**Kick-off: dual-arm torso for teleoperation**

University labs and public research institutes want a stationary humanoid upper body: two arms with five-finger hands and a head, on a fixed post. An operator steers it from a distance, and the recorded motion trains other robots. They buy by tender, mostly one or two at a time. We plan 100 a year.

What it must do:
- Follow the position of the operator's hand and elbow separately.
- Work at a table 750 mm high, with either palm reaching 600 mm forward of the shoulders at table-top height.
- Carry 5 kg on each open hand at full stretch, and move each arm joint at 90°/s with it.
- Press 10 N with a fingertip for short grips.
- Show the work from the head and from close to each hand. The head turns 75° and nods 25° each way.
- Hold both arms and their loads when the power is cut.

Limits:
- Base within 700 mm square. Floors may not be drilled, and it must not tip with both arms loaded.
- Height up to 1,600 mm with the arms down, for the crate. Mass up to 65 kg.
- Dry rooms up to 30 °C, without fan noise near microphones.
- Our existing cabinet supplies 48 V DC at up to 20 A (960 W), 24 V for logic, and a 48 V safety line that drops at a stop.
- Tool face to ISO 9409-1-31.5-4-M5. Two network and three USB 3.0 ports must be reachable from outside.
- A lab technician must be able to exchange a failed joint with hand tools.

Production cost should stay under €25,000.

We have an assembly hall, machining, welding and sheet-metal work. Regular suppliers do forging, moulding, all common kinds of casting, extrusion, printing, gear cutting, circuit boards, plating and painting.

**Design reasoning**

## What the table and the payload ask

I put the shoulder axis 1,110 mm above the floor, 360 mm over the table. To reach 600 mm forward at table height, the palm must come √(600² + 360²) = 700 mm from the shoulder. The arm gives 658 mm from the J2 axis to the tool flange. The palm's middle lies some 90 mm further on, at 748 mm; I take the load's centre 115 mm further on, at 773 mm.

The worst case for the drives is a level arm with 5 kg in the palm. For the stand it is both arms stretched the same way, across a flat side of the base.

## Choices that set the layout

| Question | Chosen | Rejected, and why |
|---|---|---|
| Axes per arm | Seven | Six: with the hand held still, the elbow can't follow the operator's |
| Reduction | Strain wave, 161:1 and 121:1 | Two-stage planetary, 36:1: the shoulder motor's 0.58 N m would give 17 N m at 80% efficiency, against 58 needed |
| Base | Four-lobed steel plate, 690 mm across, 33 kg | Full 690 mm square, 15 thick: 56 kg, which takes the robot past 65 kg. A 600 mm disc: 33 kg too, with its edge only 300 mm out all round |
| Hand drives | Six actuators | One for each of 11 joints: four abreast already take 75 of the palm's 84 mm |
| Arm cables | Inside hollow shafts | Outside: loops would catch on the table as joints turn 175° each way |

## Standing on a floor that can't be drilled

The plate spans 690 mm, but its lobes reach 460 mm along the diagonals. The torso faces a lobe, so ordinary forward work has the longer base.

Across a flat side the edge is 345 mm out. Stand, torso and head, about 49 kg, hold with 49 × 9.81 × 0.345 = 166 N m. Both payloads pull with 10 × 9.81 × (0.773 − 0.345) = 42 N m. The arms, about 14 kg, taken as centred 0.35 m out to be safe, add 1. That leaves a factor of nearly four at rest.

The post is a 100 × 3 mm tube, 875 mm long. The loaded arms bend it with 2 × 58 = 116 N m, which moves its top 0.2 mm (ML²/2EI, I = 1.08 × 10⁶ mm⁴). Four gussets stiffen its foot.

## Fourteen joints from three modules

| Axes | Payload alone | With the arm, estimated | Rated / peak | Brake holds |
|---|---|---|---|---|
| J1, J2 | 49 N × 0.773 m = 38 N m | 58 | 64 / 95 | 80 |
| J3, J4 | 49 × 0.498 = 24 | 32 | 34 / 56 | 45 |
| J5 to J7 | 49 × 0.270 = 13 | 15 | 16 / 28 | 24 |

The levers include the 5 mm by which the tool flange's pilot lengthens the arm. With at most 1 kg of hand, that costs each joint 6 × 9.81 × 0.005 = 0.3 N m, so J5 to J7 need 15.3 of their 16.

Motor torque × ratio × 0.7 gives 65, 38 and 17 N m. The middle module is held to 34 because its reducer bears no more on average. The brakes sit on the motor shaft: 0.5 N m × 161 = 80 N m at the shoulder. They close when the safety line drops.

Each module has a frameless motor, a short-cup reducer, a crossed roller bearing and a driver board round a cable bore of 10.5 or 9 mm. The reducers are bought as component sets, since 1,400 complete joint drives a year would weigh most on the cost. Motor and reducer lie on opposite sides of the joint line, so each half fits inside the link, mount or housing on its side.

The neck uses two bought hollow servos of 3 N m. Head and neck weigh about 1 kg; even 100 mm off the axis that asks only 1 N m.

## Links that carry load and heat

With no fans, the motors' heat must leave through the arm, so the links are aluminium. Each is a one-piece swan neck with a 3.5 mm wall, of six shapes.

At 200 of each shape a year, die casting loses: six dies at an assumed €25,000 each would add €1,500 to every robot of the first year. Sand casting needs only patterns and cores. It asks for milled seats where the modules go, and for room inside for casting error.

## Hands that carry on their stops

One linear actuator bends each finger through a 9.5 mm crank, and a crossed link takes the fingertip along. A sixth actuator swings the thumb. On the three longer fingers, the rod needs 10 to 11.5 N for each newton at a half-bent fingertip, by estimate. The peak of 150 N therefore presses 13 to 15 N; the rated 100 N gives about 9.

Such fingers can't pinch 5 kg, so the load lies on the open hand. A straight finger rests on stops at both joints, which relieve the actuator.

## Frame, skin and processes

Aluminium plates form a box round the shoulders and take the arm loads, so the skin carries none and can be thin. At 100 a year it is printed, as moulds for every panel would burden the cost.

| Pieces | Material | Process |
|---|---|---|
| Base plate, gussets, top flange | S235 | Laser cut, welded, powder coated |
| Post, socket bosses | S235 | Sawn tube, welded, powder coated |
| Frame plates | 6061 | Laser cut, drilled; side plates also milled |
| Tray and brace; camera masts | 5052 | Laser cut; masts also bent |
| Neck and head brackets | S355 | Laser cut, bent, zinc plated |
| Arm links | A356 | Sand cast, milled, drilled |
| Shoulder mounts, wrist housings, tool flanges and adapters | 6061 | Turned, drilled |
| Module housings, output rings, retainers, caps, end shields | 7075 | Turned, drilled |
| Rotor shafts; cable tubes | 42CrMo4; 304 | Turned, ground |
| Skin, shoulder collars, palms and covers, thumb metacarpals, finger segments | PA12 | Powder printed; pin holes reamed |
| Finger links; actuator axles | 304 | Laser cut; sawn |
| Joint bands | Silicone | Pressed in a mould |
| Finger pads; face window | NBR; acrylic | Laser cut |
| Driver, hand and distribution boards | FR4 | Etched, placed, reflow soldered |

Motors, reducers, bearings, brakes, neck servos, finger actuators, three depth cameras and the bus controller are bought. The controller stands behind a window in the back panel, which exposes the two network and three USB ports.

## Power and data through turning joints

Supply and data enter through two sockets low on the post. In the arm, leads run from board to board, and a coil in each link takes up the turning. As far as J4, each pole has two AWG 22 cores and, on the driver boards, two contacts, so the arm's limit of 6 A puts 3 A on each of these. A braking resistor takes what the motors feed back.

## Building it and changing a joint

1. Weld and coat the stand, pull in the harness, and bolt on the frame.
2. Build and test the modules aside.
3. Fit modules and links from the shoulder outward, plugging the leads in front of each mouth.
4. Fit wrist cameras and hands, and close the torso. The neck's yaw drive came with the frame; its pitch drive, the head and their covers go on last.

Radial screws hold each module, under a silicone band. At J1 the torso's skin has to come off first, since its collar covers the band. To change a module, the technician slides the band off, removes the screws, draws the arm apart and unplugs the leads. The wrist camera's cable also runs through the hollow shafts. It parts only at couplers in upper arm and forearm, and has to be drawn out of the module.

## Check against the brief

The model that follows has no fixed stops in the arms' joints, and can't be released before they are in it.

| Target | Verdict |
|---|---|
| Hand and elbow followed | Met: seven axes |
| Palm reach 600 mm at the table | Met, even if the hand is level and its axis only 30 mm above the table: √(503² − 330²) + 245 = 625 mm (503 from J2 to the wrist bend, 245 from there to the palm's middle) |
| 5 kg an arm | To be tested: the drives' 5 to 10% spare rests on estimated arm weights and an assumed efficiency of 0.7, so both must be measured before release; the bearings' moment ratings and the printed hands are to be confirmed |
| 90°/s | Joint by joint the speed is there (120 to 180 rated), the torque only if the spare above is confirmed. All seven together to be tested: a level, stretched arm loads only J1 or J2, J4 and J6, which takes (58 + 32 + 15) × 1.57 rad/s / 0.7 = 236 W of the feed's 288 W, but bent arms can ask more, and the motors' own heat comes on top. If the feed falls short there, the buyer is to say whether joint by joint is enough |
| Fingertip 10 N | To be tested: 13 to 15 N at peak, about 9 held |
| Views; head 75° and 25° | Head met: 90° and 30°. Views by three cameras not shown, as their fields of view aren't set: with the head nodded 30°, the table 600 mm forward lies 20° below its camera's axis, and straight fingertips lie 23° below the wrist cameras'. The fields, and what the hand hides, have to be worked out |
| Arms hold without power | Met: 80, 45 and 24 N m against 58, 32 and 15; the finger actuators' screws are self-locking |
| Base, height | Met: 690 mm, 1,445 mm |
| Mass | Not shown: about 63 kg as drawn. That leaves only some 1.5 kg, which a base plate 0.7 mm too thick would use up: to be summed before release, then weighed, with joint stops, cables and paint |
| No tipping | Met at rest; hard stops, and pushes with loaded arms, to be tested |
| 30 °C, no fan | No fan; temperature to be tested |
| 960 W | Met: 2 × 6.3 A + 3 A fused + 1 A for the safety line = 16.6 A, 797 W |
| Tool face, ports | Met: the tool face has the standard's bolt circle, 20 mm recess, pin hole and 40 mm outside. The flange's rim is 56 mm across, so a tool that centres on that outside would need an adapter if it didn't stand 5 mm in front of the rim |
| Joint exchange with hand tools | To be tested: only screws and plugs hold a module, but the camera's cable, and at J1 the torso's skin, make the work longer |
| €25,000 | Open: neither robot nor fence costed, which must be done before release; sand casting, printed skin, reducer sets and only three module sizes serve it |

Weak spots, all still open:
- Unloaded, a push of about 192 N at shoulder height tips it (63 × 9.81 × 0.345 / 1.11). With both arms loaded and stretched, 111 N does ((166 − 42 − 1) / 1.11). A 600 mm plate would save 8 kg, but tip at 145 and 61 N. The buyer is still to be asked what push it must bear. If a push test with loaded arms shows 111 N to be too little, the post must also be clamped to the table.
- The finger actuators are small for 100 N, so a sample must prove them.
- Arm travel is limited in software only. Each joint needs a fixed stop that withstands its peak torque and halts the loaded arm from full speed, and that need is missed: room for the stop in the modules, and how far it must give, have to be worked out.
- Two links can trap a hand even within their travel, as J4 folds by 125°. A free-standing fence, not in the model yet, therefore comes with the robot, 2 m high and 1.5 m from the post, as the fingertips reach 1.15 m. Its gate switch lies in series with the cabinet's stop button, so the safety line also drops when someone goes in to the arms. Shutting the gate must not bring the line back: only a reset button outside the fence may, pressed once nobody is inside.
- The feed's plugs are taken to bear 4 A a contact, which the supplier must confirm.

design.py (build123d, millimetres) builds the pieces and their assembly, and ends with product, the parts list, where each made piece names the folder of its shop programs. Its other words: bodies: what moves as one, the first standing still; joins: how the copies of a body hold; joints: a tree, each at 0 in the pose drawn; stops: copies that meet at the end of a range; loops: pins that close a linkage; couples: gears, screws, belts and cables; springs: their two ends; cables: drawn only; order: each copy with the way it comes from, and how far; show: about six seconds of the product at work; yearly: how many are made in a year; spec: the ratings, loads, sizes and flows of such a product; drives: what moves each axis; tools: tool points with their payload. Part 1 of 5:

FILE: design.py
"""A torso with two seven-axis arms, two five-finger hands and a head, on a fixed post."""

import math
from bisect import bisect_left
from collections import defaultdict
from dataclasses import dataclass
from functools import cache
from itertools import accumulate

from build123d import *


# ---------------------------------------------------------------- Sizes: fasteners
PITCH = {2: 0.4, 2.5: 0.45, 3: 0.5, 4: 0.7, 5: 0.8, 6: 1, 8: 1.25}
CLEARANCE = {2: 2.4, 2.5: 2.9, 3: 3.4, 4: 4.5, 5: 5.5, 6: 6.6, 8: 9}
CAP_HEAD = {2: 3.8, 2.5: 4.5, 3: 5.5, 4: 7, 5: 8.5, 6: 10, 8: 13}  # ISO 4762
SUNK_HEAD = 2.24  # ISO 10642: head over thread diameter
INSERT_D, INSERT_L = 4, 4  # brass heat-set insert M3
LEAD_IN = 0.3
SLIP, SEAT_PLAY = 0.02, 0.05  # play of a pilot, and of a module in its link, off the shaft
BOND = 0.04  # play of a bonded seat
PRESS, BEARING_PRESS = 0.03, 0.01  # of a hub and of a ball bearing, on a ground seat
BAND_STRETCH = 0.02

# ---------------------------------------------------------------- Sizes: stand
LOBE_TIP, BASE_T, BASE_WAIST, LOBE_CORNER, LOBE_R = 359, 15, 225, 296, 32  # the rounded lobes span 690
POST_D, POST_WALL, POST_TOP = 100, 3, 890
BASE_EDGE = 0.5  # the top edge is broken
BASE_BORE = 84  # under the post, to drain it for coating and to pull the harness in
GUSSET_T, GUSSET_H, GUSSET_REACH, GUSSET_NOSE = 10, 155, 172, 5
FLANGE_D, FLANGE_T, FLANGE_BORE, FLANGE_PCD, FLANGE_SCREWS = 120, 10, 50, 76, 6
INLET_Z, INLET_D, INLET_PITCH = (230, 290), 20, 1  # supply and data socket on the back of the post, M20 x 1
INLET_BOSS_D, INLET_BOSS_L, INLET_BOSS_PROUD = 25, 16, 2
TORSO_YAW = 45  # the torso faces one lobe

# ---------------------------------------------------------------- Sizes: torso frame (x to the robot's left, y to its back)
FLOOR_Z, FLOOR_T, FLOOR_Y = POST_TOP + FLANGE_T, 8, (-84, 55)
SIDE_X, SIDE_T, SIDE_HALF, SIDE_SCREW_Y = 62, 8, 55, 35
FRAME_X = SIDE_X + SIDE_T
PLATE_HALF = FRAME_X + 3
SIDE_Z = FLOOR_Z + FLOOR_T
TOP_Z, TOP_T, TOP_Y, TOP_BORE = 1160, 6, (-68, 46), 20
DECK_Z = TOP_Z + TOP_T
SIDE_WINDOW = (74, 112, 982)  # wide, high, middle
SHOULDER_Z, SHOULDER_X = 1110, 260  # where J1 meets J2
MOUNT_PILOT, MOUNT_FLANGE, MOUNT_T, MOUNT_PCD, MOUNT_SCREWS = 70, 104, 6, 94, 6
SHEET_T = 2
BRACE_Z = (SHOULDER_Z - 52, SHOULDER_Z + 46)  # brace and tray close the frame to a box round the shoulders
BRACE_SCREW_Z = tuple(SHOULDER_Z + z for z in (-44, -18, 18, 38))
TRAY_Z, TRAY_SCREW_Z = (918, BRACE_Z[1]), (928, 996, *BRACE_SCREW_Z)
RESISTOR, RESISTOR_HOLES, RESISTOR_FOOT, RESISTOR_Y = (50, 16, 16), (39.7, 21.4), 2.5, -62  # aluminium-clad, 50 W, on the floor plate
THERMOSTAT_AT, THERMOSTAT_EAR, THERMOSTAT_TAB_X = (-43, -41), 0.7, 6  # a half-inch snap disc beside it
BIMETAL_THERMOSTAT_CAP = 17  # cap's brim
BIMETAL_THERMOSTAT_CAP_H = 4.5  # top of the cap's collar
BIMETAL_THERMOSTAT_BODY = 15  # body diameter
BIMETAL_THERMOSTAT_BODY_H = 11  # top of the body
BIMETAL_THERMOSTAT_TOP = 20  # top of the tabs
BIMETAL_THERMOSTAT_TAB = 6.3  # tab width
BIMETAL_THERMOSTAT_TAB_T = 0.8  # tab thickness
BIMETAL_THERMOSTAT_PITCH = 24  # between the screws
BIMETAL_THERMOSTAT_HOLE = 3.4  # screw hole
BIMETAL_THERMOSTAT_LONG = 32  # length over the bracket
CONTROLLER, CONTROLLER_Z = (104, 19, 84), 996
PORT_WINDOW, PORT_Z = (92, 24), 976
RJ45, UPLINK, UPLINK_HOLE = (11.8, 10.5), (16, 961), 18  # the controller's port for the data cable (x, z) faces a bushed hole in the tray
POWER_BOARD, POWER_BOARD_HOLES, STANDOFF, RESISTOR_SOCKET = (80, 60, 1.6), (70, 50), 8, (-31, -11)

# ---------------------------------------------------------------- Sizes: torso skin
# A hull is a smooth body drawn by its control rows: a height, and the half outline there from front to back.
TORSO = [
    (885, (28, -78), (56, -76), (63, -69), (68, -58), (70, -53), (70, -10), (69, 30), (58, 54), (24, 57)),
    (885, (35, -97), (70, -95), (80, -86), (86, -70), (87, -65), (85, -10), (85, 39), (71, 66), (30, 69)),
    (903, (38, -111), (80, -108), (91, -100), (101, -84), (102, -79), (94, -14), (98, 46), (84, 77), (34, 80)),
    (932, (38, -114), (81, -111), (93, -102), (105, -83), (106, -78), (95, -16), (100, 47), (86, 79), (34, 82)),
    (990, (38, -121), (83, -118), (96, -107), (111, -80), (113, -75), (101, -18), (107, 48), (91, 83), (36, 86)),
    (1050, (38, -129), (85, -126), (100, -110), (124, -62), (127, -56), (123, -16), (122, 48), (101, 85), (38, 89)),
    (1094, (38, -133), (86, -129), (102, -110), (131, -64), (136, -52), (135, -12), (133, 46), (105, 85), (38, 90)),
    (1102, (38, -136), (86, -131), (103, -111), (131, -64), (136, -52), (135, -12), (133, 45), (105, 84), (38, 89)),
    (1110, (38, -131), (86, -126), (102, -107), (131, -63), (136, -51), (135, -11), (133, 44), (104, 83), (38, 88)),
    (1150, (36, -112), (83, -104), (100, -86), (124, -54), (131, -40), (134, -6), (129, 36), (100, 70), (36, 77)),
    (1182, (32, -90), (75, -77), (90, -60), (103, -41), (108, -28), (112, -3), (108, 24), (85, 54), (32, 62)),
    (1203, (26, -52), (61, -43), (73, -32), (81, -22), (85, -14), (87, 1), (85, 14), (67, 36), (26, 44)),
    (1209, (14, -24), (34, -20), (43, -15), (49, -10), (52, -6), (54, 1), (52, 7), (38, 17), (14, 21)),
]
SHELL_WALL = 2.5
PANEL_HALF = 80  # the printer takes no shell of the torso's width, so each is bonded from a panel and two flanks
BACK_DRAFT = 1  # the back panel's seams lean, so that the rear flanks slide onto it
CREASE_Z, BELLY_Y = 1102, -62  # the chest parts along its crease, the belly from the flat underside
SCOOP_DEPTH = 1  # of the sunk field under each arm, inside these lines (y, z)
SCOOP_FRONT = [(-30, 1100), (-45, 1088), (-62, 1074), (-73, 1056), (-83, 1022), (-91, 984), (-93, 940), (-97, 916)]
SCOOP_BACK = [(-88, 911), (-65, 914), (-47, 934), (-38, 962), (-33, 1000), (-27, 1036), (-16, 1075)]
FLANK_CREASE = [(-140, 1103), (-140, 1098), (-113, 1086), (-96, 1078), (-113, 1089)]  # runs out from the chest's crease, as deep as that field
PEG_D, PEG_L, PEGS = 5, 2.5, [(-106, 950), (-116, 1060), (-106, 1125), (-58, 1178)]  # locate the front flanks in the panels' ribs (y, z)
PEG_PLAY, PEG_SLIDE = 0.3, 0.8  # in each panel the hole nearer the crease is round; the other is a slot, so much longer each way
SEAM_RIB = [(-66, 895), (-98, 912), (-114, 1092), (-88, 1146), (-46, 1182), (0, 1194), (40, 1168), (72, 1108), (62, 915), (36, 895)]  # inner edge (y, z)
COLLAR_D, COLLAR_BORE, COLLAR_X = 100, 88, (118, 133)
SHELL_SCREWS = [(98, 1178), (110, 1029), (86, 906)]  # x, z
SHELL_FOOT, SHELL_LUG = (40, -72), (55, 14)  # screws under the floor plate and on the top plate
LUG_ARM, LUG_ROOT_Y = (10, 4), -52  # the arms that bring those on the top plate out behind the seam
BOSS_D, WELL_D = 10, 6.5
WELL_MOUTHS, WELL_MOUTH_L = [(32, 43), (36, -14), (57, -21)], 24  # y, and the skin's lean: each well is opened square to the flank where its wall would feather out
SHELL_GRIP, SHELL_SLIDE = 6, 0.4  # the wells' floor; the top and the bottom screw pass slots in it, so much longer each way
NECK_HOLE, NECK_HOLE_Y = (56, 68), -20  # half axes and middle of the neck line

# ---------------------------------------------------------------- Sizes: neck and head
NECK_D, NECK_WALL, NECK_SEAM_Y = 85, 2, -16
NECK_FOOT = [
    (1171, (26, -106), (54, -88), (68, -52), (70, -14), (63, 25), (49, 49), (22, 59)),
    (1180, (23, -90), (50, -80), (65, -50), (68, -14), (61, 24), (47, 47), (21, 57)),
    (1190, (20, -67), (44, -62), (61, -43), (66, -13), (59, 23), (45, 45), (20, 55)),
    (1200, (18, -54), (37, -47), (55, -33), (63, -9), (56, 22), (42, 41), (19, 49)),
    (1211, (17, -48), (33, -37), (47, -22), (53, -3), (48, 19), (35, 35), (18, 45)),
    (1226, (17, -44), (32, -33), (43, -18), (47, 0), (44, 17), (32, 32), (17, 43)),
    (1243, (17, -43), (32, -32), (43, -17), (46, 0), (43, 17), (32, 32), (17, 43)),
]
NECK_SKIRT_Z, NECK_POST_X, NECK_POST_TOP = 1175, 33, 1208
NECK = [
    (1244, (17, -43), (32, -32), (43, -17), (46, 0), (43, 17), (32, 32), (17, 43)),
    (1258, (16, -42), (32, -32), (42, -17), (44, 0), (42, 17), (32, 32), (16, 42)),
    (1274, (16, -40), (32, -32), (40, -17), (42, 0), (41, 20), (33, 35), (16, 43)),
    (1294, (17, -40), (35, -35), (40, -16), (41, 4), (42, 28), (38, 49), (17, 52)),
    (1316, (17, -34), (34, -30), (39, -13), (40, 4), (40, 23), (35, 41), (17, 44)),
    (1331, (14, -19), (29, -17), (35, -7), (36, 4), (35, 15), (29, 26), (14, 28)),
    (1335, (8, -6), (18, -5), (22, -1), (23, 4), (22, 9), (18, 13), (8, 14)),
]
NECK_SCREW_X, NECK_SLOT = (-17, 13), ((21.5, 32), (-37, 50))  # the slot runs out through the back wall
THROAT_FIELD = [(-60, 1302), (-19, 1302), (-19, 1270), (-32, 1260), (-60, 1246)]  # y, z: raised under the chin, down to a V
NECK_DISC_D, NECK_FIELD_PROUD = 38, 1  # and on each side, about the pitch axis
NECK_VENT, NECK_VENT_D = ((39, 34, 1299), (1, 0.3, 0)), 5  # place and way
PITCH_Y, PITCH_Z = 4, 1292
SERVO_D, SERVO_L, SERVO_HORN, SERVO_BORE, SERVO_PCD, HORN_D, HORN_PCD = 46, 44, 3, 9, 38, 32, 22
SERVO_X, SERVO_R = -24, 14  # back face of the pitch drive
BRACKET_T, BRACKET_R = 3, 4
NECK_STRIP, HEAD_STRIP = 52, 40  # widths of the steel brackets, for a push of 100 N on the head
HEAD = [
    (1268, (5, -64), (10, -62), (14, -57), (17, -48), (18, -30), (16, -12), (11, -6), (5, -5)),
    (1270, (9, -74), (19, -71), (26, -62), (31, -46), (34, -20), (32, 6), (23, 18), (9, 20)),
    (1291, (16, -84), (34, -79), (44, -66), (50, -45), (53, -10), (50, 26), (36, 46), (14, 50)),
    (1320, (22, -88), (47, -83), (58, -68), (63, -42), (64, -4), (59, 37), (42, 59), (17, 64)),
    (1350, (24, -89), (54, -84), (64, -68), (68, -40), (69, 0), (64, 43), (46, 68), (19, 74)),
    (1385, (25, -88), (57, -83), (66, -67), (69, -40), (69, 0), (64, 43), (46, 68), (19, 74)),
    (1412, (24, -83), (54, -78), (63, -63), (66, -38), (66, 0), (62, 41), (45, 66), (18, 71)),
    (1434, (20, -66), (43, -62), (52, -50), (55, -31), (56, -2), (52, 31), (38, 51), (15, 55)),
    (1443, (12, -42), (25, -39), (31, -32), (34, -20), (34, -3), (31, 15), (23, 28), (9, 30)),
    (1445, (4, -18), (9, -17), (12, -14), (13, -10), (13, -4), (12, 2), (8, 7), (3, 8)),
]
JAW_LINE = [(85, 1338), (20, 1348), (-20, 1347), (-44, 1334), (-55, 1305), (-61, 1262)]  # y, z: the face ends along this line
TEMPLE_LINE = [(-44, 1425), (0, 1416), (46, 1402)]  # and the skull shows between this line and the crown
CROWN_LINE = [(-44, 1429), (85, 1416)]
FACE_BACK_Y = 54
THROAT = [(-62, 1255), (-62, 1266), (-42, 1287), (-24, 1303), (80, 1307), (80, 1255)]  # y, z: opening for the neck
NECK_RANGE = (90, 30)  # yaw and pitch, each way
WINDOW, WINDOW_Z, WINDOW_Y, WINDOW_T = (86, 24), 1379, -82, 2
CHEEK_DROP = 7  # by which the window's bevel runs further down than up
BROW, BROW_Z = (110, 2.5), 1404
FOREHEAD_HALF, FOREHEAD_Z, FOREHEAD_Y, FOREHEAD_DEPTH = 27, 1410, -42, 0.8  # a sunk field from the brow up to the crown
MOUTH, MOUTH_Z, MOUTH_Y = (38, 22), 1320, -83
SHELF_Y, SHELF_HALF, FACE_LUG, TAB_HALF = (-74, 46), 50, (45, -30), 32
SHELF_WINDOW, SHELF_WINDOW_AT = (34, 72), (-19, -10)
SKULL_SCREW = (26, 1343)  # x, z
SKULL_VENTS, SKULL_VENT_SLOPE = [(29, 1313, 16, 4.5), (32, 1326, 8, 2)], 20  # y, z, length, width; on each side, behind the jaw
CAMERA, CAMERA_HOLES, HEAD_CAMERA_Y = (90, 25, 25), 45, -65.5
BEZEL_T, BEZEL_SEAM = 3, 0.5  # the camera's front, and the seam behind it


# ---------------------------------------------------------------- Sizes: joint modules
@dataclass(frozen=True)
class Module:
    """A joint module. Its z is the axis, 0 under the middle of the band; the reducer lies above, the motor below."""

    size: int  # of the module, which its own pieces are named for
    skin: float  # the arm's diameter at this joint
    d: float
    band: float
    radial: tuple  # screws into each link: thread, length, places round the seat
    roller: tuple  # crossed roller bearing: bore, outside, width
    retainer: tuple  # screws that clamp its outer ring, one between each two radial places: thread, length
    seal: tuple  # bore, outside
    gear: tuple  # short cup reducer: size, ratio, length, width of the wave generator
    spline: tuple  # circular spline: outside, width, bolt circle, pilot
    spline_screws: tuple  # standard, thread, length, count
    boss_pcd: float
    boss_screws: tuple  # of the flexspline: thread, length, count
    motor: tuple  # outside, stack, length over the windings, stator bore, rotor bore
    motor_torque: float
    balls: tuple  # bearings at the rotor's front and rear, and on the cable tube's tail
    brake: tuple  # outside, length, holding torque
    brake_name: str
    shield: tuple  # outside, and the room for the encoder rings
    board_d: float
    tube: tuple  # outside, wall
    grip_d: float  # bore of the board's clamp, a tenth under the bundle of leads
    lead_slot: float  # for the leads of motor and brake, side by side
    motor_lead: str
    rating: tuple  # rated and peak torque, speed
    grams: tuple  # circular spline, flexspline, wave generator, stator, rotor, roller bearing, brake

    seat_d = property(lambda m: m.skin - 2 * BAND_T)
    seat_l = property(lambda m: m.band / 2 + 0.1)
    row_z = property(lambda m: m.seat_l - SUNK_HEAD * m.radial[0] / 2 - 0.8)  # as far from the mouth's edge as the countersink clears the band's shoulder
    body_d = property(lambda m: m.d - 2 * LEDGE - 0.4)
    pitch_d = property(lambda m: m.gear[0] * 2.54)
    ratio = property(lambda m: m.gear[1])
    pilot_d = property(lambda m: m.spline[3])
    roller_top = property(lambda m: ROLLER_Z + m.roller[2])
    hub_top = property(lambda m: m.roller_top - 1)
    land_d = property(lambda m: m.seal[0])
    retainer_pcd = property(lambda m: m.roller[1] + m.retainer[0] + 2.6)
    spline_top = property(lambda m: m.hub_top + m.gear[2])
    spline_z = property(lambda m: m.spline_top - m.spline[1])
    cap_top = property(lambda m: m.spline_top + CAP_T)
    cap_under = property(lambda m: m.spline_top - 0.9)
    sunk_cap = property(lambda m: m.spline_screws[0] == "ISO10642")
    cap_seat = property(lambda m: m.cap_top if m.sunk_cap else m.spline_top + CAP_RIM_T)
    cam_z = property(lambda m: (m.spline_top - 1.5 - m.gear[3], m.spline_top - 1.5))
    front = property(lambda m: BALL_BEARINGS[m.balls[0]])
    rear = property(lambda m: BALL_BEARINGS[m.balls[1]])
    tail = property(lambda m: BALL_BEARINGS[m.balls[2]])
    shaft_d = property(lambda m: m.front[0])
    end_d = property(lambda m: m.shaft_d - 1)
    hub_bore = property(lambda m: m.rear[0] + BEARING_PRESS - PRESS)  # of what is pressed on behind the rear bearing
    stack_top = property(lambda m: WINDING_Z - (m.motor[2] - m.motor[1]) / 2)
    stack_end = property(lambda m: m.stack_top - m.motor[1])
    shield_z = property(lambda m: WINDING_Z - m.motor[2] - 0.6)
    rim_z = property(lambda m: m.shield_z - 1)
    rim_d = property(lambda m: min(m.motor[0] + 8.4, m.body_d))
    rim_pcd = property(lambda m: (m.motor[0] + m.rim_d) / 2)
    brake_z = property(lambda m: m.shield_z - 2)
    brake_end = property(lambda m: m.brake_z - m.brake[1])
    brake_pcd = property(lambda m: m.brake[0] - 4.4)
    rear_z = property(lambda m: m.brake_z + 1.1)
    shaft_end = property(lambda m: m.brake_end - RUNNING_GAP - CARRIER_T)
    magnet_z = property(lambda m: m.shaft_end - RUNNING_GAP - DISC_T)
    track_d = property(lambda m: m.shield[1] - 2 * RUNNING_GAP - TRACK_W)
    board_z = property(lambda m: m.magnet_z - SENSOR_GAP)
    board_pcd = property(lambda m: sum(m.shield) / 2)
    brake_socket = property(lambda m: (m.board_d / 2 - 15, 3))  # on the board, behind the motor's
    radial_grip = property(lambda m: m.radial[1] - (m.seat_d - m.d) / 2 + HEAD_SINK)
    spline_grip = property(lambda m: m.spline_screws[2] - (m.cap_seat - m.spline_z))
    boss_grip = property(lambda m: m.boss_screws[1] - BOSS_T - 1)
    radial_angles = property(lambda m: [a for a in spaced(m.radial[2]) if a % 180])  # none points at the link's other barrel; the key has the place across from it
    tube_d = property(lambda m: m.tube[0] - SLIP)
    tube_top = property(lambda m: m.cap_top + TUBE_FLANGE_T)
    cable_bore = property(lambda m: m.tube[0] - 2 * m.tube[1])
    motor_depth = property(lambda m: m.seat_l + 2.2 if m.rim_d < m.body_d - 3 else SHIELD_FLANGE_T + 2.5 - m.rim_z)  # to which a link is milled out for each half
    gear_depth = property(lambda m: m.cap_seat + 0.5 + (0 if m.sunk_cap else m.spline_screws[1]))


BALL_BEARINGS, BALL_W = {6700: (10, 15), 6701: (12, 18), 6702: (15, 21), 6703: (17, 23), 6704: (20, 27)}, 4
BAND_T, LEDGE, MOUTH_GAP, HEAD_SINK, RUNNING_GAP = 1, 0.5, 0.2, 0.15, 0.4
KEY_D, KEY_L, KEY_PROUD, KEY_ANGLE = 2, 6, 2, 180  # a dowel that clocks each half of a module in its link
ROLLER_Z, RETAINER_T, RING_LIP_T, SHIM_T = 2.2, 4, 1.7, 0.2
NIP = 0.15  # the outer ring, which is up to 0.1 under its width, stands so far out of its pocket
RING_FACE, HOUSING_FACE = ROLLER_Z + NIP, ROLLER_Z - RETAINER_T - RUNNING_GAP
WALL_Z = HOUSING_FACE - 3
WAVE_T, WAVE_H, WAVE_FREE, ROTOR_SHIM_T = 0.3, 0.4, 1, 0.4  # the wave washer's strip, its fitted and its free height, and the shim behind it
WINDING_Z = WALL_Z - 0.8
SHIELD_FLANGE_T, BOSS_T, BOARD_T, LEAD_NOTCH, FLUTE_D, CAP_T, CAP_RIM_T = 1.5, 2.7, 1.2, 2.5, 5, 2, 1.2
TUBE_FLANGE_D, TUBE_FLANGE_T, TUBE_PCD, TUBE_MOUTH_R, TUBE_LEAD_IN = 24, 1.5, 18.5, 1.2, 0.15
NONIUS_D, NONIUS_READ_R, DISC_T = 29, 11.24, 1.6  # the output's disc, 32 and 31 pole pairs of 1.28, and the radius of its iC-MU reader
MOTOR_POLES, TRACK_W, CARRIER_T, SENSOR_GAP = 14, 3, 0.8, 1.4  # the motor's ring has the rotor's poles
REAR_ANGLES = (60, 180, 300)  # screws of shield and brake; the leads leave at 0
BOARD_ANGLES = (90, 210, 330)
CLIP_D, CLIP_BORE, CLIP_W, CLIP_T, CLIP_REACH, CLIP_TURN = 5, 3.4, 4.5, 1.2, 4.8, -15  # a P-clip under the last of these screws holds the leads that come from a coil
# Rated torque: motor x ratio x 0.7, and no more than the mean that a short cup of that size bears (75, 34, 27; at peak 123, 64, 37).
# Held level with the payload in the palm, J1 and J2 need up to 58 N m, J3 and J4 32, J5 and J6 15.
# Friction alone (0.15) holds the flexspline's foot to 119, 72 and 41 N m, and the circular spline to 119, 81 and 46.
# The brakes hold 80, 45 and 24 N m at the joint and slip, back-driven, at 114, 64 and 34: before the teeth or the foot give.
SHOULDER = Module(
    size=20, skin=85, d=78, band=16.6, radial=(2.5, 8, 12), roller=(40, 65, 10), retainer=(2.5, 8), seal=(45, 55),
    gear=(25, 160, 17, 6.3), spline=(76, 7, 69.6, 65.4), spline_screws=("ISO10642", 2.5, 14, 12), boss_pcd=33, boss_screws=(3, 8, 12),
    motor=(60, 12, 21, 43, 33), motor_torque=0.58, balls=(6703, 6704, 6701), brake=(44, 10, 0.5), brake_name="Brake 44", shield=(54, 44.1), board_d=56, tube=(12, 0.75),
    grip_d=4, lead_slot=9.5, motor_lead="twin motor", rating=(64, 95, 120), grams=(72, 42, 88, 160, 50, 150, 70))
ELBOW = Module(
    size=17, skin=72, d=65, band=16, radial=(2.5, 6, 10), roller=(30, 55, 10), retainer=(2, 8), seal=(35, 45),
    gear=(20, 160, 15, 5.2), spline=(63, 6, 56.8, 52.6), spline_screws=("ISO10642", 2.5, 12, 10), boss_pcd=24, boss_screws=(3, 8, 10),
    motor=(55, 8, 16, 39, 29), motor_torque=0.34, balls=(6703, 6704, 6701), brake=(44, 10, 0.28), brake_name="Brake 44 light", shield=(54, 44.1), board_d=56, tube=(12, 0.75),
    grip_d=4, lead_slot=9.5, motor_lead="twin motor", rating=(34, 56, 150), grams=(48, 22, 50, 98, 28, 120, 70))
WRIST = Module(
    size=14, skin=60, d=53, band=15, radial=(2, 6, 10), roller=(25, 41, 8), retainer=(2, 8), seal=(30, 37),
    gear=(17, 120, 13.5, 5), spline=(51.5, 5, 47.8, 44.2), spline_screws=("ISO4762", 2, 10, 8), boss_pcd=20.5, boss_screws=(2.5, 8, 10),
    motor=(44, 10, 16, 30, 21), motor_torque=0.2, balls=(6702, 6703, 6700), brake=(36, 8, 0.2), brake_name="Brake 36", shield=(45, 37.4), board_d=46, tube=(10, 0.5),
    grip_d=3.6, lead_slot=6, motor_lead="motor", rating=(16, 28, 180), grams=(24, 14, 35, 72, 23, 50, 35))


# ---------------------------------------------------------------- Sizes: arm links
@dataclass(frozen=True)
class Link:
    """A swan neck between a bending joint (axis y, through the origin) and a twisting joint (axis x)."""

    bend: Module
    twist: Module
    length: float  # from the bending axis to the middle of the twisting joint's band
    offset: float  # y of the middle of the bending joint's band
    motors: tuple  # whether the bending and the twisting joint have their motor in this link
    rows: tuple  # control sections: x, y of the back; x, y of the throat; half width; fullness of the back
    coil: tuple  # of the harness, before the twisting joint: first and last radius, turns, drift toward the back


LINK_WALL = 3.5
SHOULDER_LINK = Link(SHOULDER, SHOULDER, 133, -7, (True, False), ((-42, 40, 43, 4, 42, 2), (-25, 56, 44, 5, 42, 2.4), (11, 52, 47, 6, 38, 2.8), (53, 47, 61, 5, 35, 2.6), (73, 45, 83, -5, 37, 2.4), (92, 44, 92, -43, 43, 2)), (21, 19, 3.5, 3))
UPPER_ARM_LINK = Link(SHOULDER, ELBOW, 145, 7, (False, True), ((-43, 43, 43, 18, 43, 2), (-27, 53, 44, 19, 43, 2.5), (11, 49, 47, 20, 40, 3), (58, 43, 59, 20, 33, 2.6), (80, 40, 78, -5, 34, 2.3), (103, 37, 87, -36, 36, 2)), (19, 18, 2.5, 2))
ELBOW_LINK = Link(ELBOW, ELBOW, 130, -8, (True, False), ((-36, 38, 37, 3, 36, 2), (-23, 51, 38, 4, 36, 2.6), (9, 47, 41, 6, 32, 3), (51, 42, 57, 5, 30, 2.8), (71, 39, 81, -6, 32, 2.3), (91, 37, 91, -37, 36, 2)), (19, 18, 3.5, 3))
FOREARM_LINK = Link(ELBOW, WRIST, 130, 8, (False, False), ((-36, 41, 37, 19, 36, 2), (-22, 53, 38, 20, 36, 2.5), (9, 49, 41, 21, 33, 2.9), (52, 42, 58, 20, 27, 2.7), (72, 36, 81, -5, 29, 2.4), (93, 31, 88, -30, 30, 2)), (15, 14, 6.5, 2))
WRIST_LINK = Link(WRIST, WRIST, 98, -5, (True, True), ((-30, 36, 31, 5, 30, 2), (-22, 49, 32, 6, 30, 2.8), (7, 46, 34, 8, 29, 3.4), (38, 39, 38, 7, 27, 3), (52, 34, 42, -2, 29, 2.4), (68, 31, 48, -31, 30, 2)), (13, 12, 1.5, 6))
HAND_LINK = Link(WRIST, WRIST, 90, 5, (False, False), ((-30, 35, 31, 15, 30, 2), (-23, 45, 32, 16, 30, 2.6), (7, 42, 34, 18, 29, 3), (35, 37, 39, 17, 28, 2.7), (47, 34, 49, -3, 29, 2.4), (62, 31, 55, -31, 30, 2)), (15, 12, 3.5, 4))
WRIST_L, TOOL_SPIGOT, TOOL_SPIGOT_L = 65, 40, 5  # from the band of J7 to the tool face, and that face's outside, which a tool may centre on
LID_Z, WRIST_FLOOR = WRIST_L - TOOL_SPIGOT_L, 9  # the flange's rim behind it, and the depth of the housing's floor under that rim
LID_D, LID_T, LID_PROUD, LID_PCD, LID_SCREWS, WRIST_OPENING = 56, 4, 0.3, 49, 8, 42  # the tool flange is the housing's lid, over the last driver's sockets
TOOL_PIN_DEPTH, TOOL_PILOT_L = 7, 3  # of the tool adapter
DIAMOND_HEAD, DIAMOND_SHANK, DIAMOND_LAND, DIAMOND_WAIST = 4, 5, 1.5, 4  # the pin that clocks it: lengths, and the head's lands and relieved width
DIAMOND_COLLAR_D, DIAMOND_COLLAR_T = 6.5, 2.8  # its collar lies in the camera mast, shut in between adapter and flange
DIAMOND_PLAY, DIAMOND_PRESS = 0.01, 0.02  # head g6, shank r6, both in H7
CONNECTOR_L, CONNECTOR_RIM = 6, 0.8  # the two halves of the tool connector, in the bores of flange and adapter
TOOL_PCD, TOOL_PILOT, TOOL_RECESS, TOOL_PIN, TOOL_BORE = 31.5, 20, 5, 5, 14  # ISO 9409-1-31.5-4-M5
CAMERA_HOLE_D, CAMERA_HOLE_Z = 4, 47
BUTTON_D, BUTTON_Z, BUTTON_ANGLES = 10, 45, (52, 135)
ARM_RANGE = (175, 110, 175, 125, 175, 110, 175)  # each way from an arm that is stretched out sideways
ARM_POSE = {"right": (-24, -82, -100, 82, 25, 34, -12), "left": (24, 86, 94, -81, -22, -34, 8)}
WRIST_CLOCK = {"right": -90, "left": 0}  # of the buttons against the hand
PAYLOAD, PAYLOAD_AT = 5, (115, 0, -30)  # held in the hand, so far from the tool flange

# ---------------------------------------------------------------- Sizes: hand (x from the tool flange along the fingers, y to the thumb, z out of the back)
ADAPTER_D, CUFF_X, ADAPTER_GROOVE = 56, 21, (9, 13)
GROOVE_HOLES, GROOVE_HOLE_D, GROOVE_HOLE_DEPTH = 8, 3, 2
SPIGOT_D, SPIGOT_END, ADAPTER_FLOOR, CUFF_SCREW_X = 45, 33, 8, 28
CAMERA_X, CAMERA_Z, MAST_W, MAST_LEDGE, MAST_SCREWS = 17, 85, 50, (27, 21), 36  # the ledge: its end and its screws
PALM = [  # x, then half width, back, palm side, fullness
    (CUFF_X, 27.5, 27.5, -27.5, 2), (31, 27.5, 27.5, -27.5, 2), (40, 28, 26, -27, 2), (48, 36, 16, -21, 3),
    (62, 42, 16, -19, 4.5), (95, 42, 17, -18, 5), (116, 42, 16, -15, 5), (123, 42, 15, -14, 5), (127, 42, 15, -14, 5),
]
PALM_WALL, PALM_SPLIT_Z, COVER_X = 2, 4, (60, 122)
PALM_SEAM = (0.6, 0.5)  # wide and deep, round the knuckle block
PALM_RIB_TOP = PALM_SPLIT_Z - 0.4
THUMB_NOTCH, NOTCH_Z = [(53, 11), (88, 11), (88, 31), (96, 33), (104, 45), (53, 45)], -5.5
KNUCKLE_X, KNUCKLE_Z, FINGER_Y = 138, 3, (30, 10, -10, -30)
FINGER_W, FINGER_R, CHEEK, FINGER_GAP, LUG_R, LINK_T, LINK_SLOT = 17, 9.5, 3.2, 0.3, 4, 1.5, 2.1
LUG_W = FINGER_W - 2 * (CHEEK + FINGER_GAP)
PROXIMAL_L, DISTAL_L = 38, {"short": 27, "medium": 44, "long": 51}
FINGERS = {"index": "medium", "middle": "long", "ring": "medium", "little": "short"}
MIDDLE_R, KNUCKLE_FACE, DISTAL_ROOT, STOP_R = 8, -11, 8.8, 1.5  # a straight finger's first segment stops on both these faces
PIVOT_D, PIN_D, PIN_PLAY, LINK_EYE = 3, 2, 0.2, 2.1  # hinge and rod pins, and the smaller ones of link, spring and actuator
PIN_PRESS, PIN_RUN = 0.04, 0.02  # the pins are pressed into reamed through holes, and run in others
ROCKER, ROCKER_LEAD, LOST_MOTION, FINGER_TRAVEL = 5.5, 30, 6, 90  # the link's pins, and its slot, in which a knock on its back folds the fingertip
SPRING_PIN, SPRING_ARM, SPRING_D, SPRING_WIRE, SPRING_FREE = (16, 4.2), 4.5, 3.2, 0.4, 17  # pulls the fingertip straight, against the slot's end
ACTUATOR_BACK, ACTUATOR, ROD_L = (-45, -6), (15, 9, 29), 26  # rear pin from the knuckle; case across, high, long
ACTUATOR_R, ACTUATOR_EYE, ACTUATOR_GAP = 3.5, 7, 0.5  # the case's edges, the width of its eye, and the room on each side
ROD_Y, NUT_Y = -3, -3.8  # rod and nut lie to one side, the motor to the other; both eyes span the rod's line
LEAD_SLOT_W, LEAD_EXIT = 7.5, 8  # over each finger's actuator, for its lead and plug; where the lead leaves the case, from the rear pin
ACTUATOR_DIP, THUMB_LEAD_X, THUMB_LEAD_D = 3.2, 67, 6.4  # the lead's way passes its plug
PAD_L, PAD_W, PAD_T = 12, 8, 1.5
THUMB_AXIS, THUMB_KNUCKLE, THUMB_LEAN, THUMB_SWING, THUMB_BEND = (25, -16), (97, 45), 54, 28, 17
THUMB_HUB, THUMB_HUB_D, THUMB_W = (53.4, 87.6), 13, 19
THUMB_PIN, THUMB_PIN_L, THUMB_THREAD = 3, 14, 5  # two headless screws in inserts, whose shanks turn in the palm
SWING_X, SWING_START, SWING_NECK_D, SWING_BOSS_D = 79, -15, 7, 5.6  # the crank that swings the thumb, and the swing with the rod out
HAND_BOARD, HAND_BOARD_X, HAND_BOARD_HOLES = (52, 56, 1.2), 92, (44, 40)
HAND_TOP = PALM_SPLIT_Z + HAND_BOARD[2]
FINGER_SOCKETS = [(14, 22.5), (22, 7.5), (22, -7.5), (14, -22.5)]  # on the hand board, the outer two behind its screws
AXLE_L, AXLE_SCREW_X, AXLE_SCREW_L, EYE_WALL = 78, 86, 5, 4.5  # one axle runs through the eyes of four actuators, one through the swing actuator's; a set screw holds each
AXLE_COVER = PALM_RIB_TOP - KNUCKLE_Z - ACTUATOR_BACK[1]  # from an axle up to the face that takes its screw's insert
ACTUATOR_RATING, NECK_RATING = (100, 150, 10), (3, 7, 90)  # rated, peak, speed; 150 N at the rod is about 15 N at a half-bent finger's pad


@dataclass(frozen=True)
class Crank:
    """What a linear actuator turns: the radius and the diameter of the pin in its rod's eye"""

    actuator: str
    radius: float
    pin_d: float

    pin = property(lambda c: (c.radius * sin(FINGER_TRAVEL / 2), -c.radius * cos(FINGER_TRAVEL / 2)))  # with the finger straight
    stroke = property(lambda c: rod_length(c, 0) - rod_length(c, FINGER_TRAVEL))


FINGER_CRANK, SWING_CRANK = Crank("Finger actuator", 9.5, PIVOT_D), Crank("Swing actuator", 7, PIN_D)


# ---------------------------------------------------------------- Sizes: cables
CABLE = {  # diameter, and the colour of each core that is laid singly
    "resistor": (1.5, "red"), "bus": (2.2, "blue"), "camera": (1.8, "white"), "main": (9, "black"), "trunk": (3, "blue"),
    "feed 1": (1.2, "red"), "feed 2": (1.2, "red"), "feed 3": (1.2, "black"), "feed 4": (1.2, "black"),  # AWG 22, two cores and two contacts a pole as far as J4
    "power": (1.1, "red"), "return": (1.1, "black"),  # AWG 24, for the 1.5 plugs from J4 on
    "twin motor": (1.2, "red", "red", "yellow", "yellow", "blue", "blue"),  # AWG 22, two leads and two contacts a phase
    "data": (6, "green"), "coupler": (3.5, "black"),
    "motor": (1, "red", "yellow", "blue"), "brake": (0.8, "white", "white"), "button": (0.7, "red"), "button return": (0.7, "black"), "servo": (0.6, "red", "black", "white", "yellow"),
}
FEED = ("feed 1", "feed 2", "feed 3", "feed 4")  # an arm's 48 V cores, by their contacts
FEED_SOCKETS, FEED_PITCH, FEED_MOUTH = ((10.5, -15.5), (-20.25, -3.25)), 2, 3  # Molex Pico-Lock 205338-0004 on the drivers of J1 to J4, in and out; the cores leave so far from its middle
ARM_SOCKET, ARM_SOCKET_PITCH, ARM_BUS_SOCKET = (27, 13), 5, (29, 2)  # on the distribution board; each cup of the XT30 takes both cores of its pole
LANE = {"power": (-0.1, 1.5), "return": (1.4, 0.6), "camera": (-1.4, 0.2), "bus": (0.1, -1.2),  # bundled in a hollow shaft
        "feed 1": (-0.6, 1.6), "feed 2": (0.1, 0.6), "feed 3": (1.3, 0.8), "feed 4": (1.6, -0.4)}
FAN = {"power": 2.9, "return": 1.3, "camera": -0.4, "bus": -2.5,  # and side by side once they have turned out of it
       "feed 1": 4.7, "feed 2": 3.5, "feed 3": 2.3, "feed 4": 1.1}
SOCKET_ANGLE, SOCKET_INSET = {"power": (-43, 195), "return": (-37, 189), "bus": (45, 128)}, 7  # on a driver board: toward the link, and toward the bore
SPUR_ANGLE = 167  # the socket for the wrist's fused feed
BUTTON_SOCKET, CONTACT_SETBACK, CONTACT_PITCH = (-13.75, 4.5), 1.9, 1.2  # on a wrist driver: a contact for each teach button, and their return
BEND, BEND_LEAST, BUSH_WALL = 3, 4.5, 0.65  # a cable's bend radius in diameters, and the least for a thin core
CLIP_LANE = {"feed 1": (1.2, -0.2), "feed 2": (0.5, -1.1), "feed 3": (-0.5, -1.1), "feed 4": (-1.2, -0.2), "bus": (0, 0.7)}  # bundled in a clip
COIL_PITCH, COIL_OFFSET, TOOL_LOOP_R = 2.4, 7, 15  # a coil's middle lies one bend off the shaft
OVER_TUBE, OVER_BOARD = 1.8, 9  # where a coil begins
COUPLER_L, COUPLER_LINKS = 16, ("Upper arm link", "Forearm link")  # the coaxial cable parts at an MMCX pair in these
WHITE, GREY, BLACK = "#f0f0f0", "#6e6e70", "#161616"


# ================================================================ Helpers
def sin(angle):
    return math.sin(math.radians(angle))


def cos(angle):
    return math.cos(math.radians(angle))


def spaced(count, first=0):
    return [first + k * 360 / count for k in range(count)]


def around(pcd, angles, z, down=False):
    """Places on a bolt circle, their z up or down."""
    return [Pos(pcd / 2 * cos(a), pcd / 2 * sin(a), z) * Rot(180 * down, 0, 0) for a in angles]


def radially(d, angles, z):
    """Places on a cylinder, their z pointing outward."""
    return [Rot(0, 0, a) * Pos(d / 2, 0, z) * Rot(0, 90, 0) for a in angles]


def facing(point, way):
    return Plane(point, z_dir=way).location


def corners(across, along):
    return [(i * across / 2, k * along / 2) for i in (-1, 1) for k in (-1, 1)]


def chamfered(points):
    """An outline from points (d, z); a third number is that corner's chamfer."""
    points, out = [p for p, q in zip(points, points[1:] + points) if math.dist(p[:2], q[:2]) > 1e-6], []
    for before, (d, z, *size), after in zip(points[-1:] + points, points, points[1:] + points):
        here = Vector(d / 2, z)
        out += [here + (Vector(p[0] / 2, p[1]) - here).normalized() * size[0] for p in (before, after)] if size else [here]
    return [(round(p.X, 4), round(p.Y, 4)) for p in out]


def turned(points):
    """The half section of a round piece, to revolve about z."""
    with BuildSketch(Plane.XZ, mode=Mode.PRIVATE) as section:
        with BuildLine():
            Polyline(chamfered(points), close=True)
        make_face()
    return section.sketch


def ring(inner, outer, z0, z1):
    return turned([(inner, z0), (outer, z0), (outer, z1), (inner, z1)])


def outline(points, plane=Plane.XY, radius=0):
    with BuildSketch(plane, mode=Mode.PRIVATE) as shape:
        with BuildLine():
            Polyline(points, close=True)
        make_face()
        if radius:
            fillet(shape.vertices(), radius)
    return shape.sketch


def rods(places, d, length):
    """Cylinders that run from each place along its -z."""
    return [place * Pos(0, 0, -length) * Solid.make_cylinder(d / 2, length) for place in places]


def block(x, y, z):
    return Pos(min(x), min(y), min(z)) * Solid.make_box(*(abs(b - a) for a, b in (x, y, z)))


def tapped(places, d, engaged):
    """Blind tapped holes for screws that reach so far in: thread, drilled run-out and drill point."""
    thread, core = tap_depth(d, engaged), d - PITCH[d]
    depth = drill_depth(d, engaged)
    hole = Solid.revolve(turned([(0, 0), (d, 0), (d, -thread), (core, -thread), (core, -depth), (0, -depth - 0.3 * core)]).face(), 360, Axis.Z)
    return [place * hole for place in places]


def tap_depth(d, engaged):
    return round(engaged + 1.5 * PITCH[d] + 0.04, 1)


def drill_depth(d, engaged):
    return round(tap_depth(d, engaged) + 1.5 * PITCH[d] + 0.06, 1)


def countersunk(places, d, depth):
    head, bore = SUNK_HEAD * d, CLEARANCE[d]
    hole = Solid.revolve(turned([(0, 0.5), (head, 0.5), (head, 0), (bore, (bore - head) / 2), (bore, -depth), (0, -depth)]).face(), 360, Axis.Z)
    return [place * hole for place in places]


def threads(places, d, depth):
    return [{"male": False, "d": d, "pitch": PITCH[d], "from": list(p.position), "to": list((p * Pos(0, 0, -depth)).position)} for p in places]

def smoothed(rows, steps, closed=False):
    """Points on the cubic B-spline that the rows control; an open one starts and ends on its first and last row."""
    beyond = lambda a, b: [2 * p - q for p, q in zip(a, b)]
    rows = [rows[-1], *rows, *rows[:2]] if closed else [beyond(rows[0], rows[1]), *rows, beyond(rows[-1], rows[-2])]
    spans = len(rows) - 3
    out = []
    for i in range(spans * steps + (not closed)):
        k = min(i // steps, spans - 1)
        t = i / steps - k
        weights = ((1 - t) ** 3, 3 * t**3 - 6 * t * t + 4, -3 * t**3 + 3 * t * t + 3 * t + 1, t**3)
        out.append([sum(w * v for w, v in zip(weights, column)) / 6 for column in zip(*rows[k : k + 4])])
    return out


def evened(rows, count):
    """So many rows at even steps along that B-spline; a loft through uneven ones bulges."""
    fine = smoothed(rows, 24)
    run = [0, *accumulate(max(abs(q - p) for p, q in zip(a, b)) for a, b in zip(fine, fine[1:]))]
    return [fine[min(bisect_left(run, run[-1] * k / (count - 1)), len(fine) - 1)] for k in range(count)]


def inset(rings, wall, shifts=(0, 0)):
    """The rings of a skin moved inward by the wall. The end rings stay flat, and move inward along the body by the shifts."""
    last, out = len(rings) - 1, []
    for i, loop in enumerate(rings):
        middle = sum(loop, Vector()) / len(loop)
        onward = (loop[0] - middle).cross(loop[len(loop) // 4] - middle).normalized()
        moved = []
        for k, point in enumerate(loop):
            along = onward if i in (0, last) else rings[i + 1][k] - rings[i - 1][k]
            moved.append(point + along.cross(loop[(k + 1) % len(loop)] - loop[k - 1]).normalized() * wall + onward * {0: shifts[0], last: -shifts[1]}.get(i, 0))
        out.append(moved)
    return out


def lofted(rings):
    """A solid through rings of points, which run anticlockwise about the way from the first ring to the last."""
    count, wires = len(rings[0]), []
    quarter = count // 4
    for loop in rings:
        way = lambda k: (8 * (loop[(k + 1) % count] - loop[k - 1]) - (loop[(k + 2) % count] - loop[k - 2])) / 12
        wires.append(Wire([Edge.make_spline((loop * 2)[k : k + quarter + 1], [way(k), way(k + quarter)], parameters=list(range(quarter + 1)), scale=False) for k in range(0, count, quarter)]))
    return Solid.make_loft(wires)


def full(angle, n):
    """Radius of a superellipse of unit half axes and fullness n."""
    return (abs(cos(angle)) ** n + abs(sin(angle)) ** n) ** (-1 / n)


def hull_rings(rows):
    net = evened([[z, *(v for point in half for v in point)] for z, *half in rows], 3 * len(rows))
    halves = [(z, list(zip(flat[::2], flat[1::2]))) for z, *flat in net]
    return [[Vector(x, y, z) for x, y in smoothed([(-x, y) for x, y in half[::-1]] + half, 2, closed=True)] for z, half in halves]


@cache
def hull(name, wall=0):
    """The skin, or with a wall the room inside it, which runs past an open end."""
    rows, ends = {"torso": (TORSO, (wall, wall)), "neck foot": (NECK_FOOT, (-1, -1)), "neck": (NECK, (-1, wall)), "head": (HEAD, (wall, wall))}[name]
    return lofted(inset(hull_rings(rows), wall, ends) if wall else hull_rings(rows))


# ================================================================ Arm links
def bend_mouth(link):
    """The middle of the bending joint's band, z pointing into the link."""
    return Plane((0, link.offset, 0), (1, 0, 0), (0, 1, 0)).location


def twist_mouth(link):
    return Plane((link.length, 0, 0), (0, 1, 0), (-1, 0, 0)).location


def mouths(link):
    return (link.bend, bend_mouth(link)), (link.twist, twist_mouth(link))


def link_rings(link):
    r, y = link.bend.skin / 2, link.offset + link.bend.seat_l
    s, x = link.twist.skin / 2, link.length - link.twist.seat_l
    first, last = link.rows[0], link.rows[-1]
    rows = [(-r, y, r, y, r, 2), (-r, (y + first[1]) / 2, r, y + 1.5, r, 2), *link.rows, ((x + last[0]) / 2, s, (x + last[2]) / 2, -s, s, 2), (x, s, x, -s, s, 2)]
    rings = []
    for x0, y0, x1, y1, half, n in smoothed(rows, 3):
        middle, throat = Vector(x0 + x1, y0 + y1) / 2, Vector(x1 - x0, y1 - y0) / 2
        rings.append([middle + (throat * cos(a) - Vector(0, 0, half * sin(a))) * full(a, n if cos(a) < 0 else 2) for a in spaced(16)])
    return rings


@cache
def link_skin(link):
    return lofted(link_rings(link))


@cache
def link_room(link):
    return lofted(inset(link_rings(link), LINK_WALL, (-0.3, -0.3)))


def radial_screws(m, z, d=None):
    return radially(d or m.seat_d - 2 * HEAD_SINK, m.radial_angles, z)


def bore_depths(link):
    return [m.motor_depth if motor else m.gear_depth for (m, _), motor in zip(mouths(link), link.motors)]


def mouth_bore(m, depth):
    """The bore that takes a module, with its lead-in and the ledge that the module stops on."""
    return [(0, 0), (m.d + 1, 0), (m.d, MOUTH_GAP + LEAD_IN), (m.d, m.seat_l), (m.d - 2 * LEDGE, m.seat_l), (m.d - 2 * LEDGE, depth), (0, depth)]


def key_slot_size(m):
    return KEY_D + 0.05, m.row_z + KEY_D / 2 + 0.2


def key_slot(m):
    """Leads the module's key in, and so its tapped holes under the screws."""
    wide, end = key_slot_size(m)
    return Rot(0, 0, KEY_ANGLE) * block((m.d / 2 - 1, m.skin / 2), (-wide / 2, wide / 2), (0, end))


def make_link(link):
    with BuildPart() as part:
        add(link_skin(link))
        add(link_room(link), mode=Mode.SUBTRACT)
        for (m, mouth), depth in zip(mouths(link), bore_depths(link)):
            collar = [(m.d - 3, MOUTH_GAP), (m.seat_d, MOUTH_GAP), (m.seat_d, m.seat_l), (m.skin - 3, m.seat_l), (m.skin - 3, m.seat_l + 2), (m.d - 3, m.seat_l + 2)]
            add(mouth * make_round(collar))  # carries the band and the radial screws
            add(mouth * make_round(mouth_bore(m, depth)), mode=Mode.SUBTRACT)  # the cored wall is milled clear of the module
            add([mouth * cut for cut in (*countersunk(radial_screws(m, m.row_z), m.radial[0], 4), key_slot(m))], mode=Mode.SUBTRACT)
    return part.part


def wrist_housing_section():
    m, end, seat, floor = WRIST, LID_Z - LID_PROUD, LID_Z - LID_T, LID_Z - WRIST_FLOOR
    return [(WRIST_OPENING, seat, LEAD_IN), (LID_D, seat), (LID_D, end, LEAD_IN), (m.skin - 1, end, LEAD_IN), (m.skin, m.seat_l), (m.seat_d, m.seat_l), (m.seat_d, MOUTH_GAP),
            (m.d, MOUTH_GAP, LEAD_IN), (m.d, m.seat_l), (m.d - 2 * LEDGE, m.seat_l), (m.d - 2 * LEDGE, floor), (WRIST_OPENING, floor, 0.6)]


def tool_flange_section():
    seat = LID_Z - LID_T
    return [(TOOL_BORE, WRIST_L - TOOL_RECESS, LEAD_IN), (TOOL_PILOT, WRIST_L - TOOL_RECESS), (TOOL_PILOT, WRIST_L, LEAD_IN), (TOOL_SPIGOT, WRIST_L, LEAD_IN), (TOOL_SPIGOT, LID_Z),
            (LID_D - SEAT_PLAY, LID_Z, LEAD_IN), (LID_D - SEAT_PLAY, seat, LEAD_IN), (TOOL_BORE, seat, 0.6)]


def lid_screws(z):
    return around(LID_PCD, spaced(LID_SCREWS, 180 / LID_SCREWS), z)


def lid_key(z):
    return around(LID_PCD, [KEY_ANGLE], z)


def tool_screws(z):
    return around(TOOL_PCD, spaced(4, 45), z)


def camera_cable_holes():
    """One is on top on the right arm, the other on the left."""
    return radially(WRIST.skin - 0.6, [-clock for clock in WRIST_CLOCK.values()], CAMERA_HOLE_Z)


def make_wrist_housing():
    with BuildPart() as housing:
        revolve(turned(wrist_housing_section()), Axis.Z)
        add([*countersunk(radial_screws(WRIST, WRIST.row_z), WRIST.radial[0], 4), key_slot(WRIST)], mode=Mode.SUBTRACT)
        add(rods(lid_screws(LID_Z), 2.5, WRIST_FLOOR) + rods(lid_key(LID_Z), KEY_D, WRIST_FLOOR), mode=Mode.SUBTRACT)
        add(rods(radially(WRIST.skin, BUTTON_ANGLES, BUTTON_Z), BUTTON_D, 6) + rods(camera_cable_holes(), CAMERA_HOLE_D, 6), mode=Mode.SUBTRACT)
    return housing.part


def make_tool_flange():
    with BuildPart() as flange:
        revolve(turned(tool_flange_section()), Axis.Z)
        add(countersunk(lid_screws(LID_Z - HEAD_SINK), 2.5, LID_T) + rods(lid_key(LID_Z), KEY_D + 0.05, LID_T), mode=Mode.SUBTRACT)
        add(rods(tool_screws(WRIST_L), 5, TOOL_SPIGOT_L + LID_T), mode=Mode.SUBTRACT)
        add(rods(around(TOOL_PCD, [0], WRIST_L), TOOL_PIN, TOOL_SPIGOT_L + LID_T), mode=Mode.SUBTRACT)
    return flange.part


def tool_adapter_section():
    """z = 0 is the tool flange; the camera mast is clamped between the two."""
    low, high = ADAPTER_GROOVE
    return [(TOOL_BORE, SPIGOT_END, 0.6), (SPIGOT_D, SPIGOT_END, 0.6), (SPIGOT_D, CUFF_X), (ADAPTER_D, CUFF_X, LEAD_IN), (ADAPTER_D, high), (ADAPTER_D - 2, high), (ADAPTER_D - 2, low), (ADAPTER_D, low),
            (ADAPTER_D, BRACKET_T, 0.6), (TOOL_PILOT - SLIP, BRACKET_T), (TOOL_PILOT - SLIP, -TOOL_PILOT_L, LEAD_IN), (TOOL_BORE, -TOOL_PILOT_L, LEAD_IN)]


def cuff_holes():
    return radially(SPIGOT_D, spaced(4), CUFF_SCREW_X), 3, 5.3


def groove_holes():
    return radially(ADAPTER_D - 2, spaced(GROOVE_HOLES, 180 / GROOVE_HOLES), sum(ADAPTER_GROOVE) / 2), GROOVE_HOLE_D, GROOVE_HOLE_DEPTH


def make_tool_adapter():
    with BuildPart() as adapter:
        revolve(turned(tool_adapter_section()), Axis.Z)
        add(rods(tool_screws(SPIGOT_END), CLEARANCE[5], SPIGOT_END) + rods(tool_screws(SPIGOT_END), CAP_HEAD[5] + 1, SPIGOT_END - ADAPTER_FLOOR), mode=Mode.SUBTRACT)
        add(rods(around(TOOL_PCD, [0], BRACKET_T, down=True), TOOL_PIN, TOOL_PIN_DEPTH), mode=Mode.SUBTRACT)
        add(tapped(*cuff_holes()) + rods(*groove_holes()), mode=Mode.SUBTRACT)
    return adapter.part


def make_tool_connector(sprung):
    """Socket or plug; z = 0 is the seat of its rim. The plug's spring contacts reach the socket's rings."""
    body, face = TOOL_BORE + 0.08, TOOL_RECESS - TOOL_PILOT_L - CONNECTOR_RIM if sprung else CONNECTOR_RIM
    return make_round([(0, face), (11, face), (11, CONNECTOR_RIM), (TOOL_BORE + 3, CONNECTOR_RIM), (TOOL_BORE + 3, 0), (body, 0), (body, -4, LEAD_IN), (10, -4), (10, -CONNECTOR_L), (0, -CONNECTOR_L)])


def shoulder_mount_section():
    m, foot = SHOULDER, SHOULDER_X - SHOULDER_LINK.length - FRAME_X
    return [(MOUNT_PILOT - 6, foot + 4, 0.6), (MOUNT_PILOT - SLIP, foot + 4, 0.6), (MOUNT_PILOT - SLIP, foot), (MOUNT_FLANGE, foot, LEAD_IN), (MOUNT_FLANGE, foot - MOUNT_T, LEAD_IN), (m.seat_d, foot - MOUNT_T),
            (m.seat_d, MOUTH_GAP), (m.d, MOUTH_GAP, LEAD_IN), (m.d, m.seat_l), (m.d - 2 * LEDGE, m.seat_l), (m.d - 2 * LEDGE, foot - MOUNT_T), (MOUNT_PILOT - 6, foot - MOUNT_T)]


def mount_screws():
    return around(MOUNT_PCD, spaced(MOUNT_SCREWS), SHOULDER_X - SHOULDER_LINK.length - FRAME_X - MOUNT_T, down=True)


def make_shoulder_mount():
    with BuildPart() as mount:
        revolve(turned(shoulder_mount_section()), Axis.Z)
        add([*countersunk(radial_screws(SHOULDER, SHOULDER.row_z), SHOULDER.radial[0], 4), key_slot(SHOULDER)], mode=Mode.SUBTRACT)
        add(rods(mount_screws(), CLEARANCE[5], MOUNT_T), mode=Mode.SUBTRACT)
    return mount.part


def make_band(m):
    """Stretched onto the link that holds the motor; it clears the other. The tight half's bore is drawn as moulded, its outside as fitted"""
    tight = round(m.seat_d * (1 - BAND_STRETCH), 1)
    with BuildPart() as band:
        revolve(turned([(tight, -m.band / 2), (m.skin, -m.band / 2), (m.skin, m.band / 2), (m.seat_d + 0.3, m.band / 2), (m.seat_d + 0.3, 0), (tight, -0.8)]), Axis.Z)
    return band.part


# ================================================================ Joint modules: made pieces
def housing_section(m):
    hub, stator, ball, washer = m.roller[0], m.motor[0] + BOND, m.front[1], WALL_Z + BALL_W + WAVE_H + ROTOR_SHIM_T
    return [(m.shaft_d + 1, m.hub_top, LEAD_IN), (hub, m.hub_top, LEAD_IN), (hub, ROLLER_Z), (m.land_d, ROLLER_Z, 0.6), (m.land_d, HOUSING_FACE), (m.d - SEAT_PLAY, HOUSING_FACE), (m.d - SEAT_PLAY, -m.seat_l, 0.15),
            (m.rim_d, -m.seat_l), (m.rim_d, m.rim_z), (stator, m.rim_z, LEAD_IN), (stator, m.stack_top), (m.motor[0] - 2.4, m.stack_top), (m.motor[0] - 2.4, WALL_Z), (ball, WALL_Z, LEAD_IN), (ball, washer), (m.shaft_d + 1, washer)]


def key_place(m, z):
    return radially(m.d, [KEY_ANGLE], z)


def boss_screws(m, z):
    return around(m.boss_pcd, spaced(m.boss_screws[2]), z)


def spline_screws(m, z):
    count = m.spline_screws[3]
    return around(m.spline[2], spaced(count, 180 / count), z)  # the leads leave between two


def housing_holes(m):
    """Places, thread and engaged length of the tapped holes: into the link, for the flexspline, for the end shield."""
    return [(radial_screws(m, -m.row_z, m.d), m.radial[0], min(m.radial_grip, 6)),
            (boss_screws(m, m.hub_top), m.boss_screws[0], m.boss_grip),
            (around(m.rim_pcd, REAR_ANGLES, m.rim_z, down=True), 2, 5 - SHIELD_FLANGE_T)]


def housing_key(m):
    return key_place(m, -m.row_z), KEY_D, KEY_L - KEY_PROUD + 0.6


def make_housing(m):
    with BuildPart() as housing:
        revolve(turned(housing_section(m)), Axis.Z)
        for holes in housing_holes(m):
            add(tapped(*holes), mode=Mode.SUBTRACT)
        add(rods(*housing_key(m)), mode=Mode.SUBTRACT)
    return housing.part


def output_ring_section(m):
    lip_d, lip_top = m.roller[1] - 5, m.roller_top + RING_LIP_T
    return [(m.pilot_d, m.spline_z, LEAD_IN), (m.body_d, m.spline_z), (m.body_d, m.seat_l), (m.d - SEAT_PLAY, m.seat_l, 0.15), (m.d - SEAT_PLAY, RING_FACE, LEAD_IN),
            (m.roller[1], RING_FACE, LEAD_IN), (m.roller[1], m.roller_top), (lip_d, m.roller_top), (lip_d, lip_top), (m.pilot_d, lip_top)]


def output_ring_holes(m):
    return [(spline_screws(m, m.spline_z), m.spline_screws[1], m.spline_grip),
            (retainer_screws(m, RING_FACE), m.retainer[0], m.retainer[1] - RETAINER_T - NIP)]
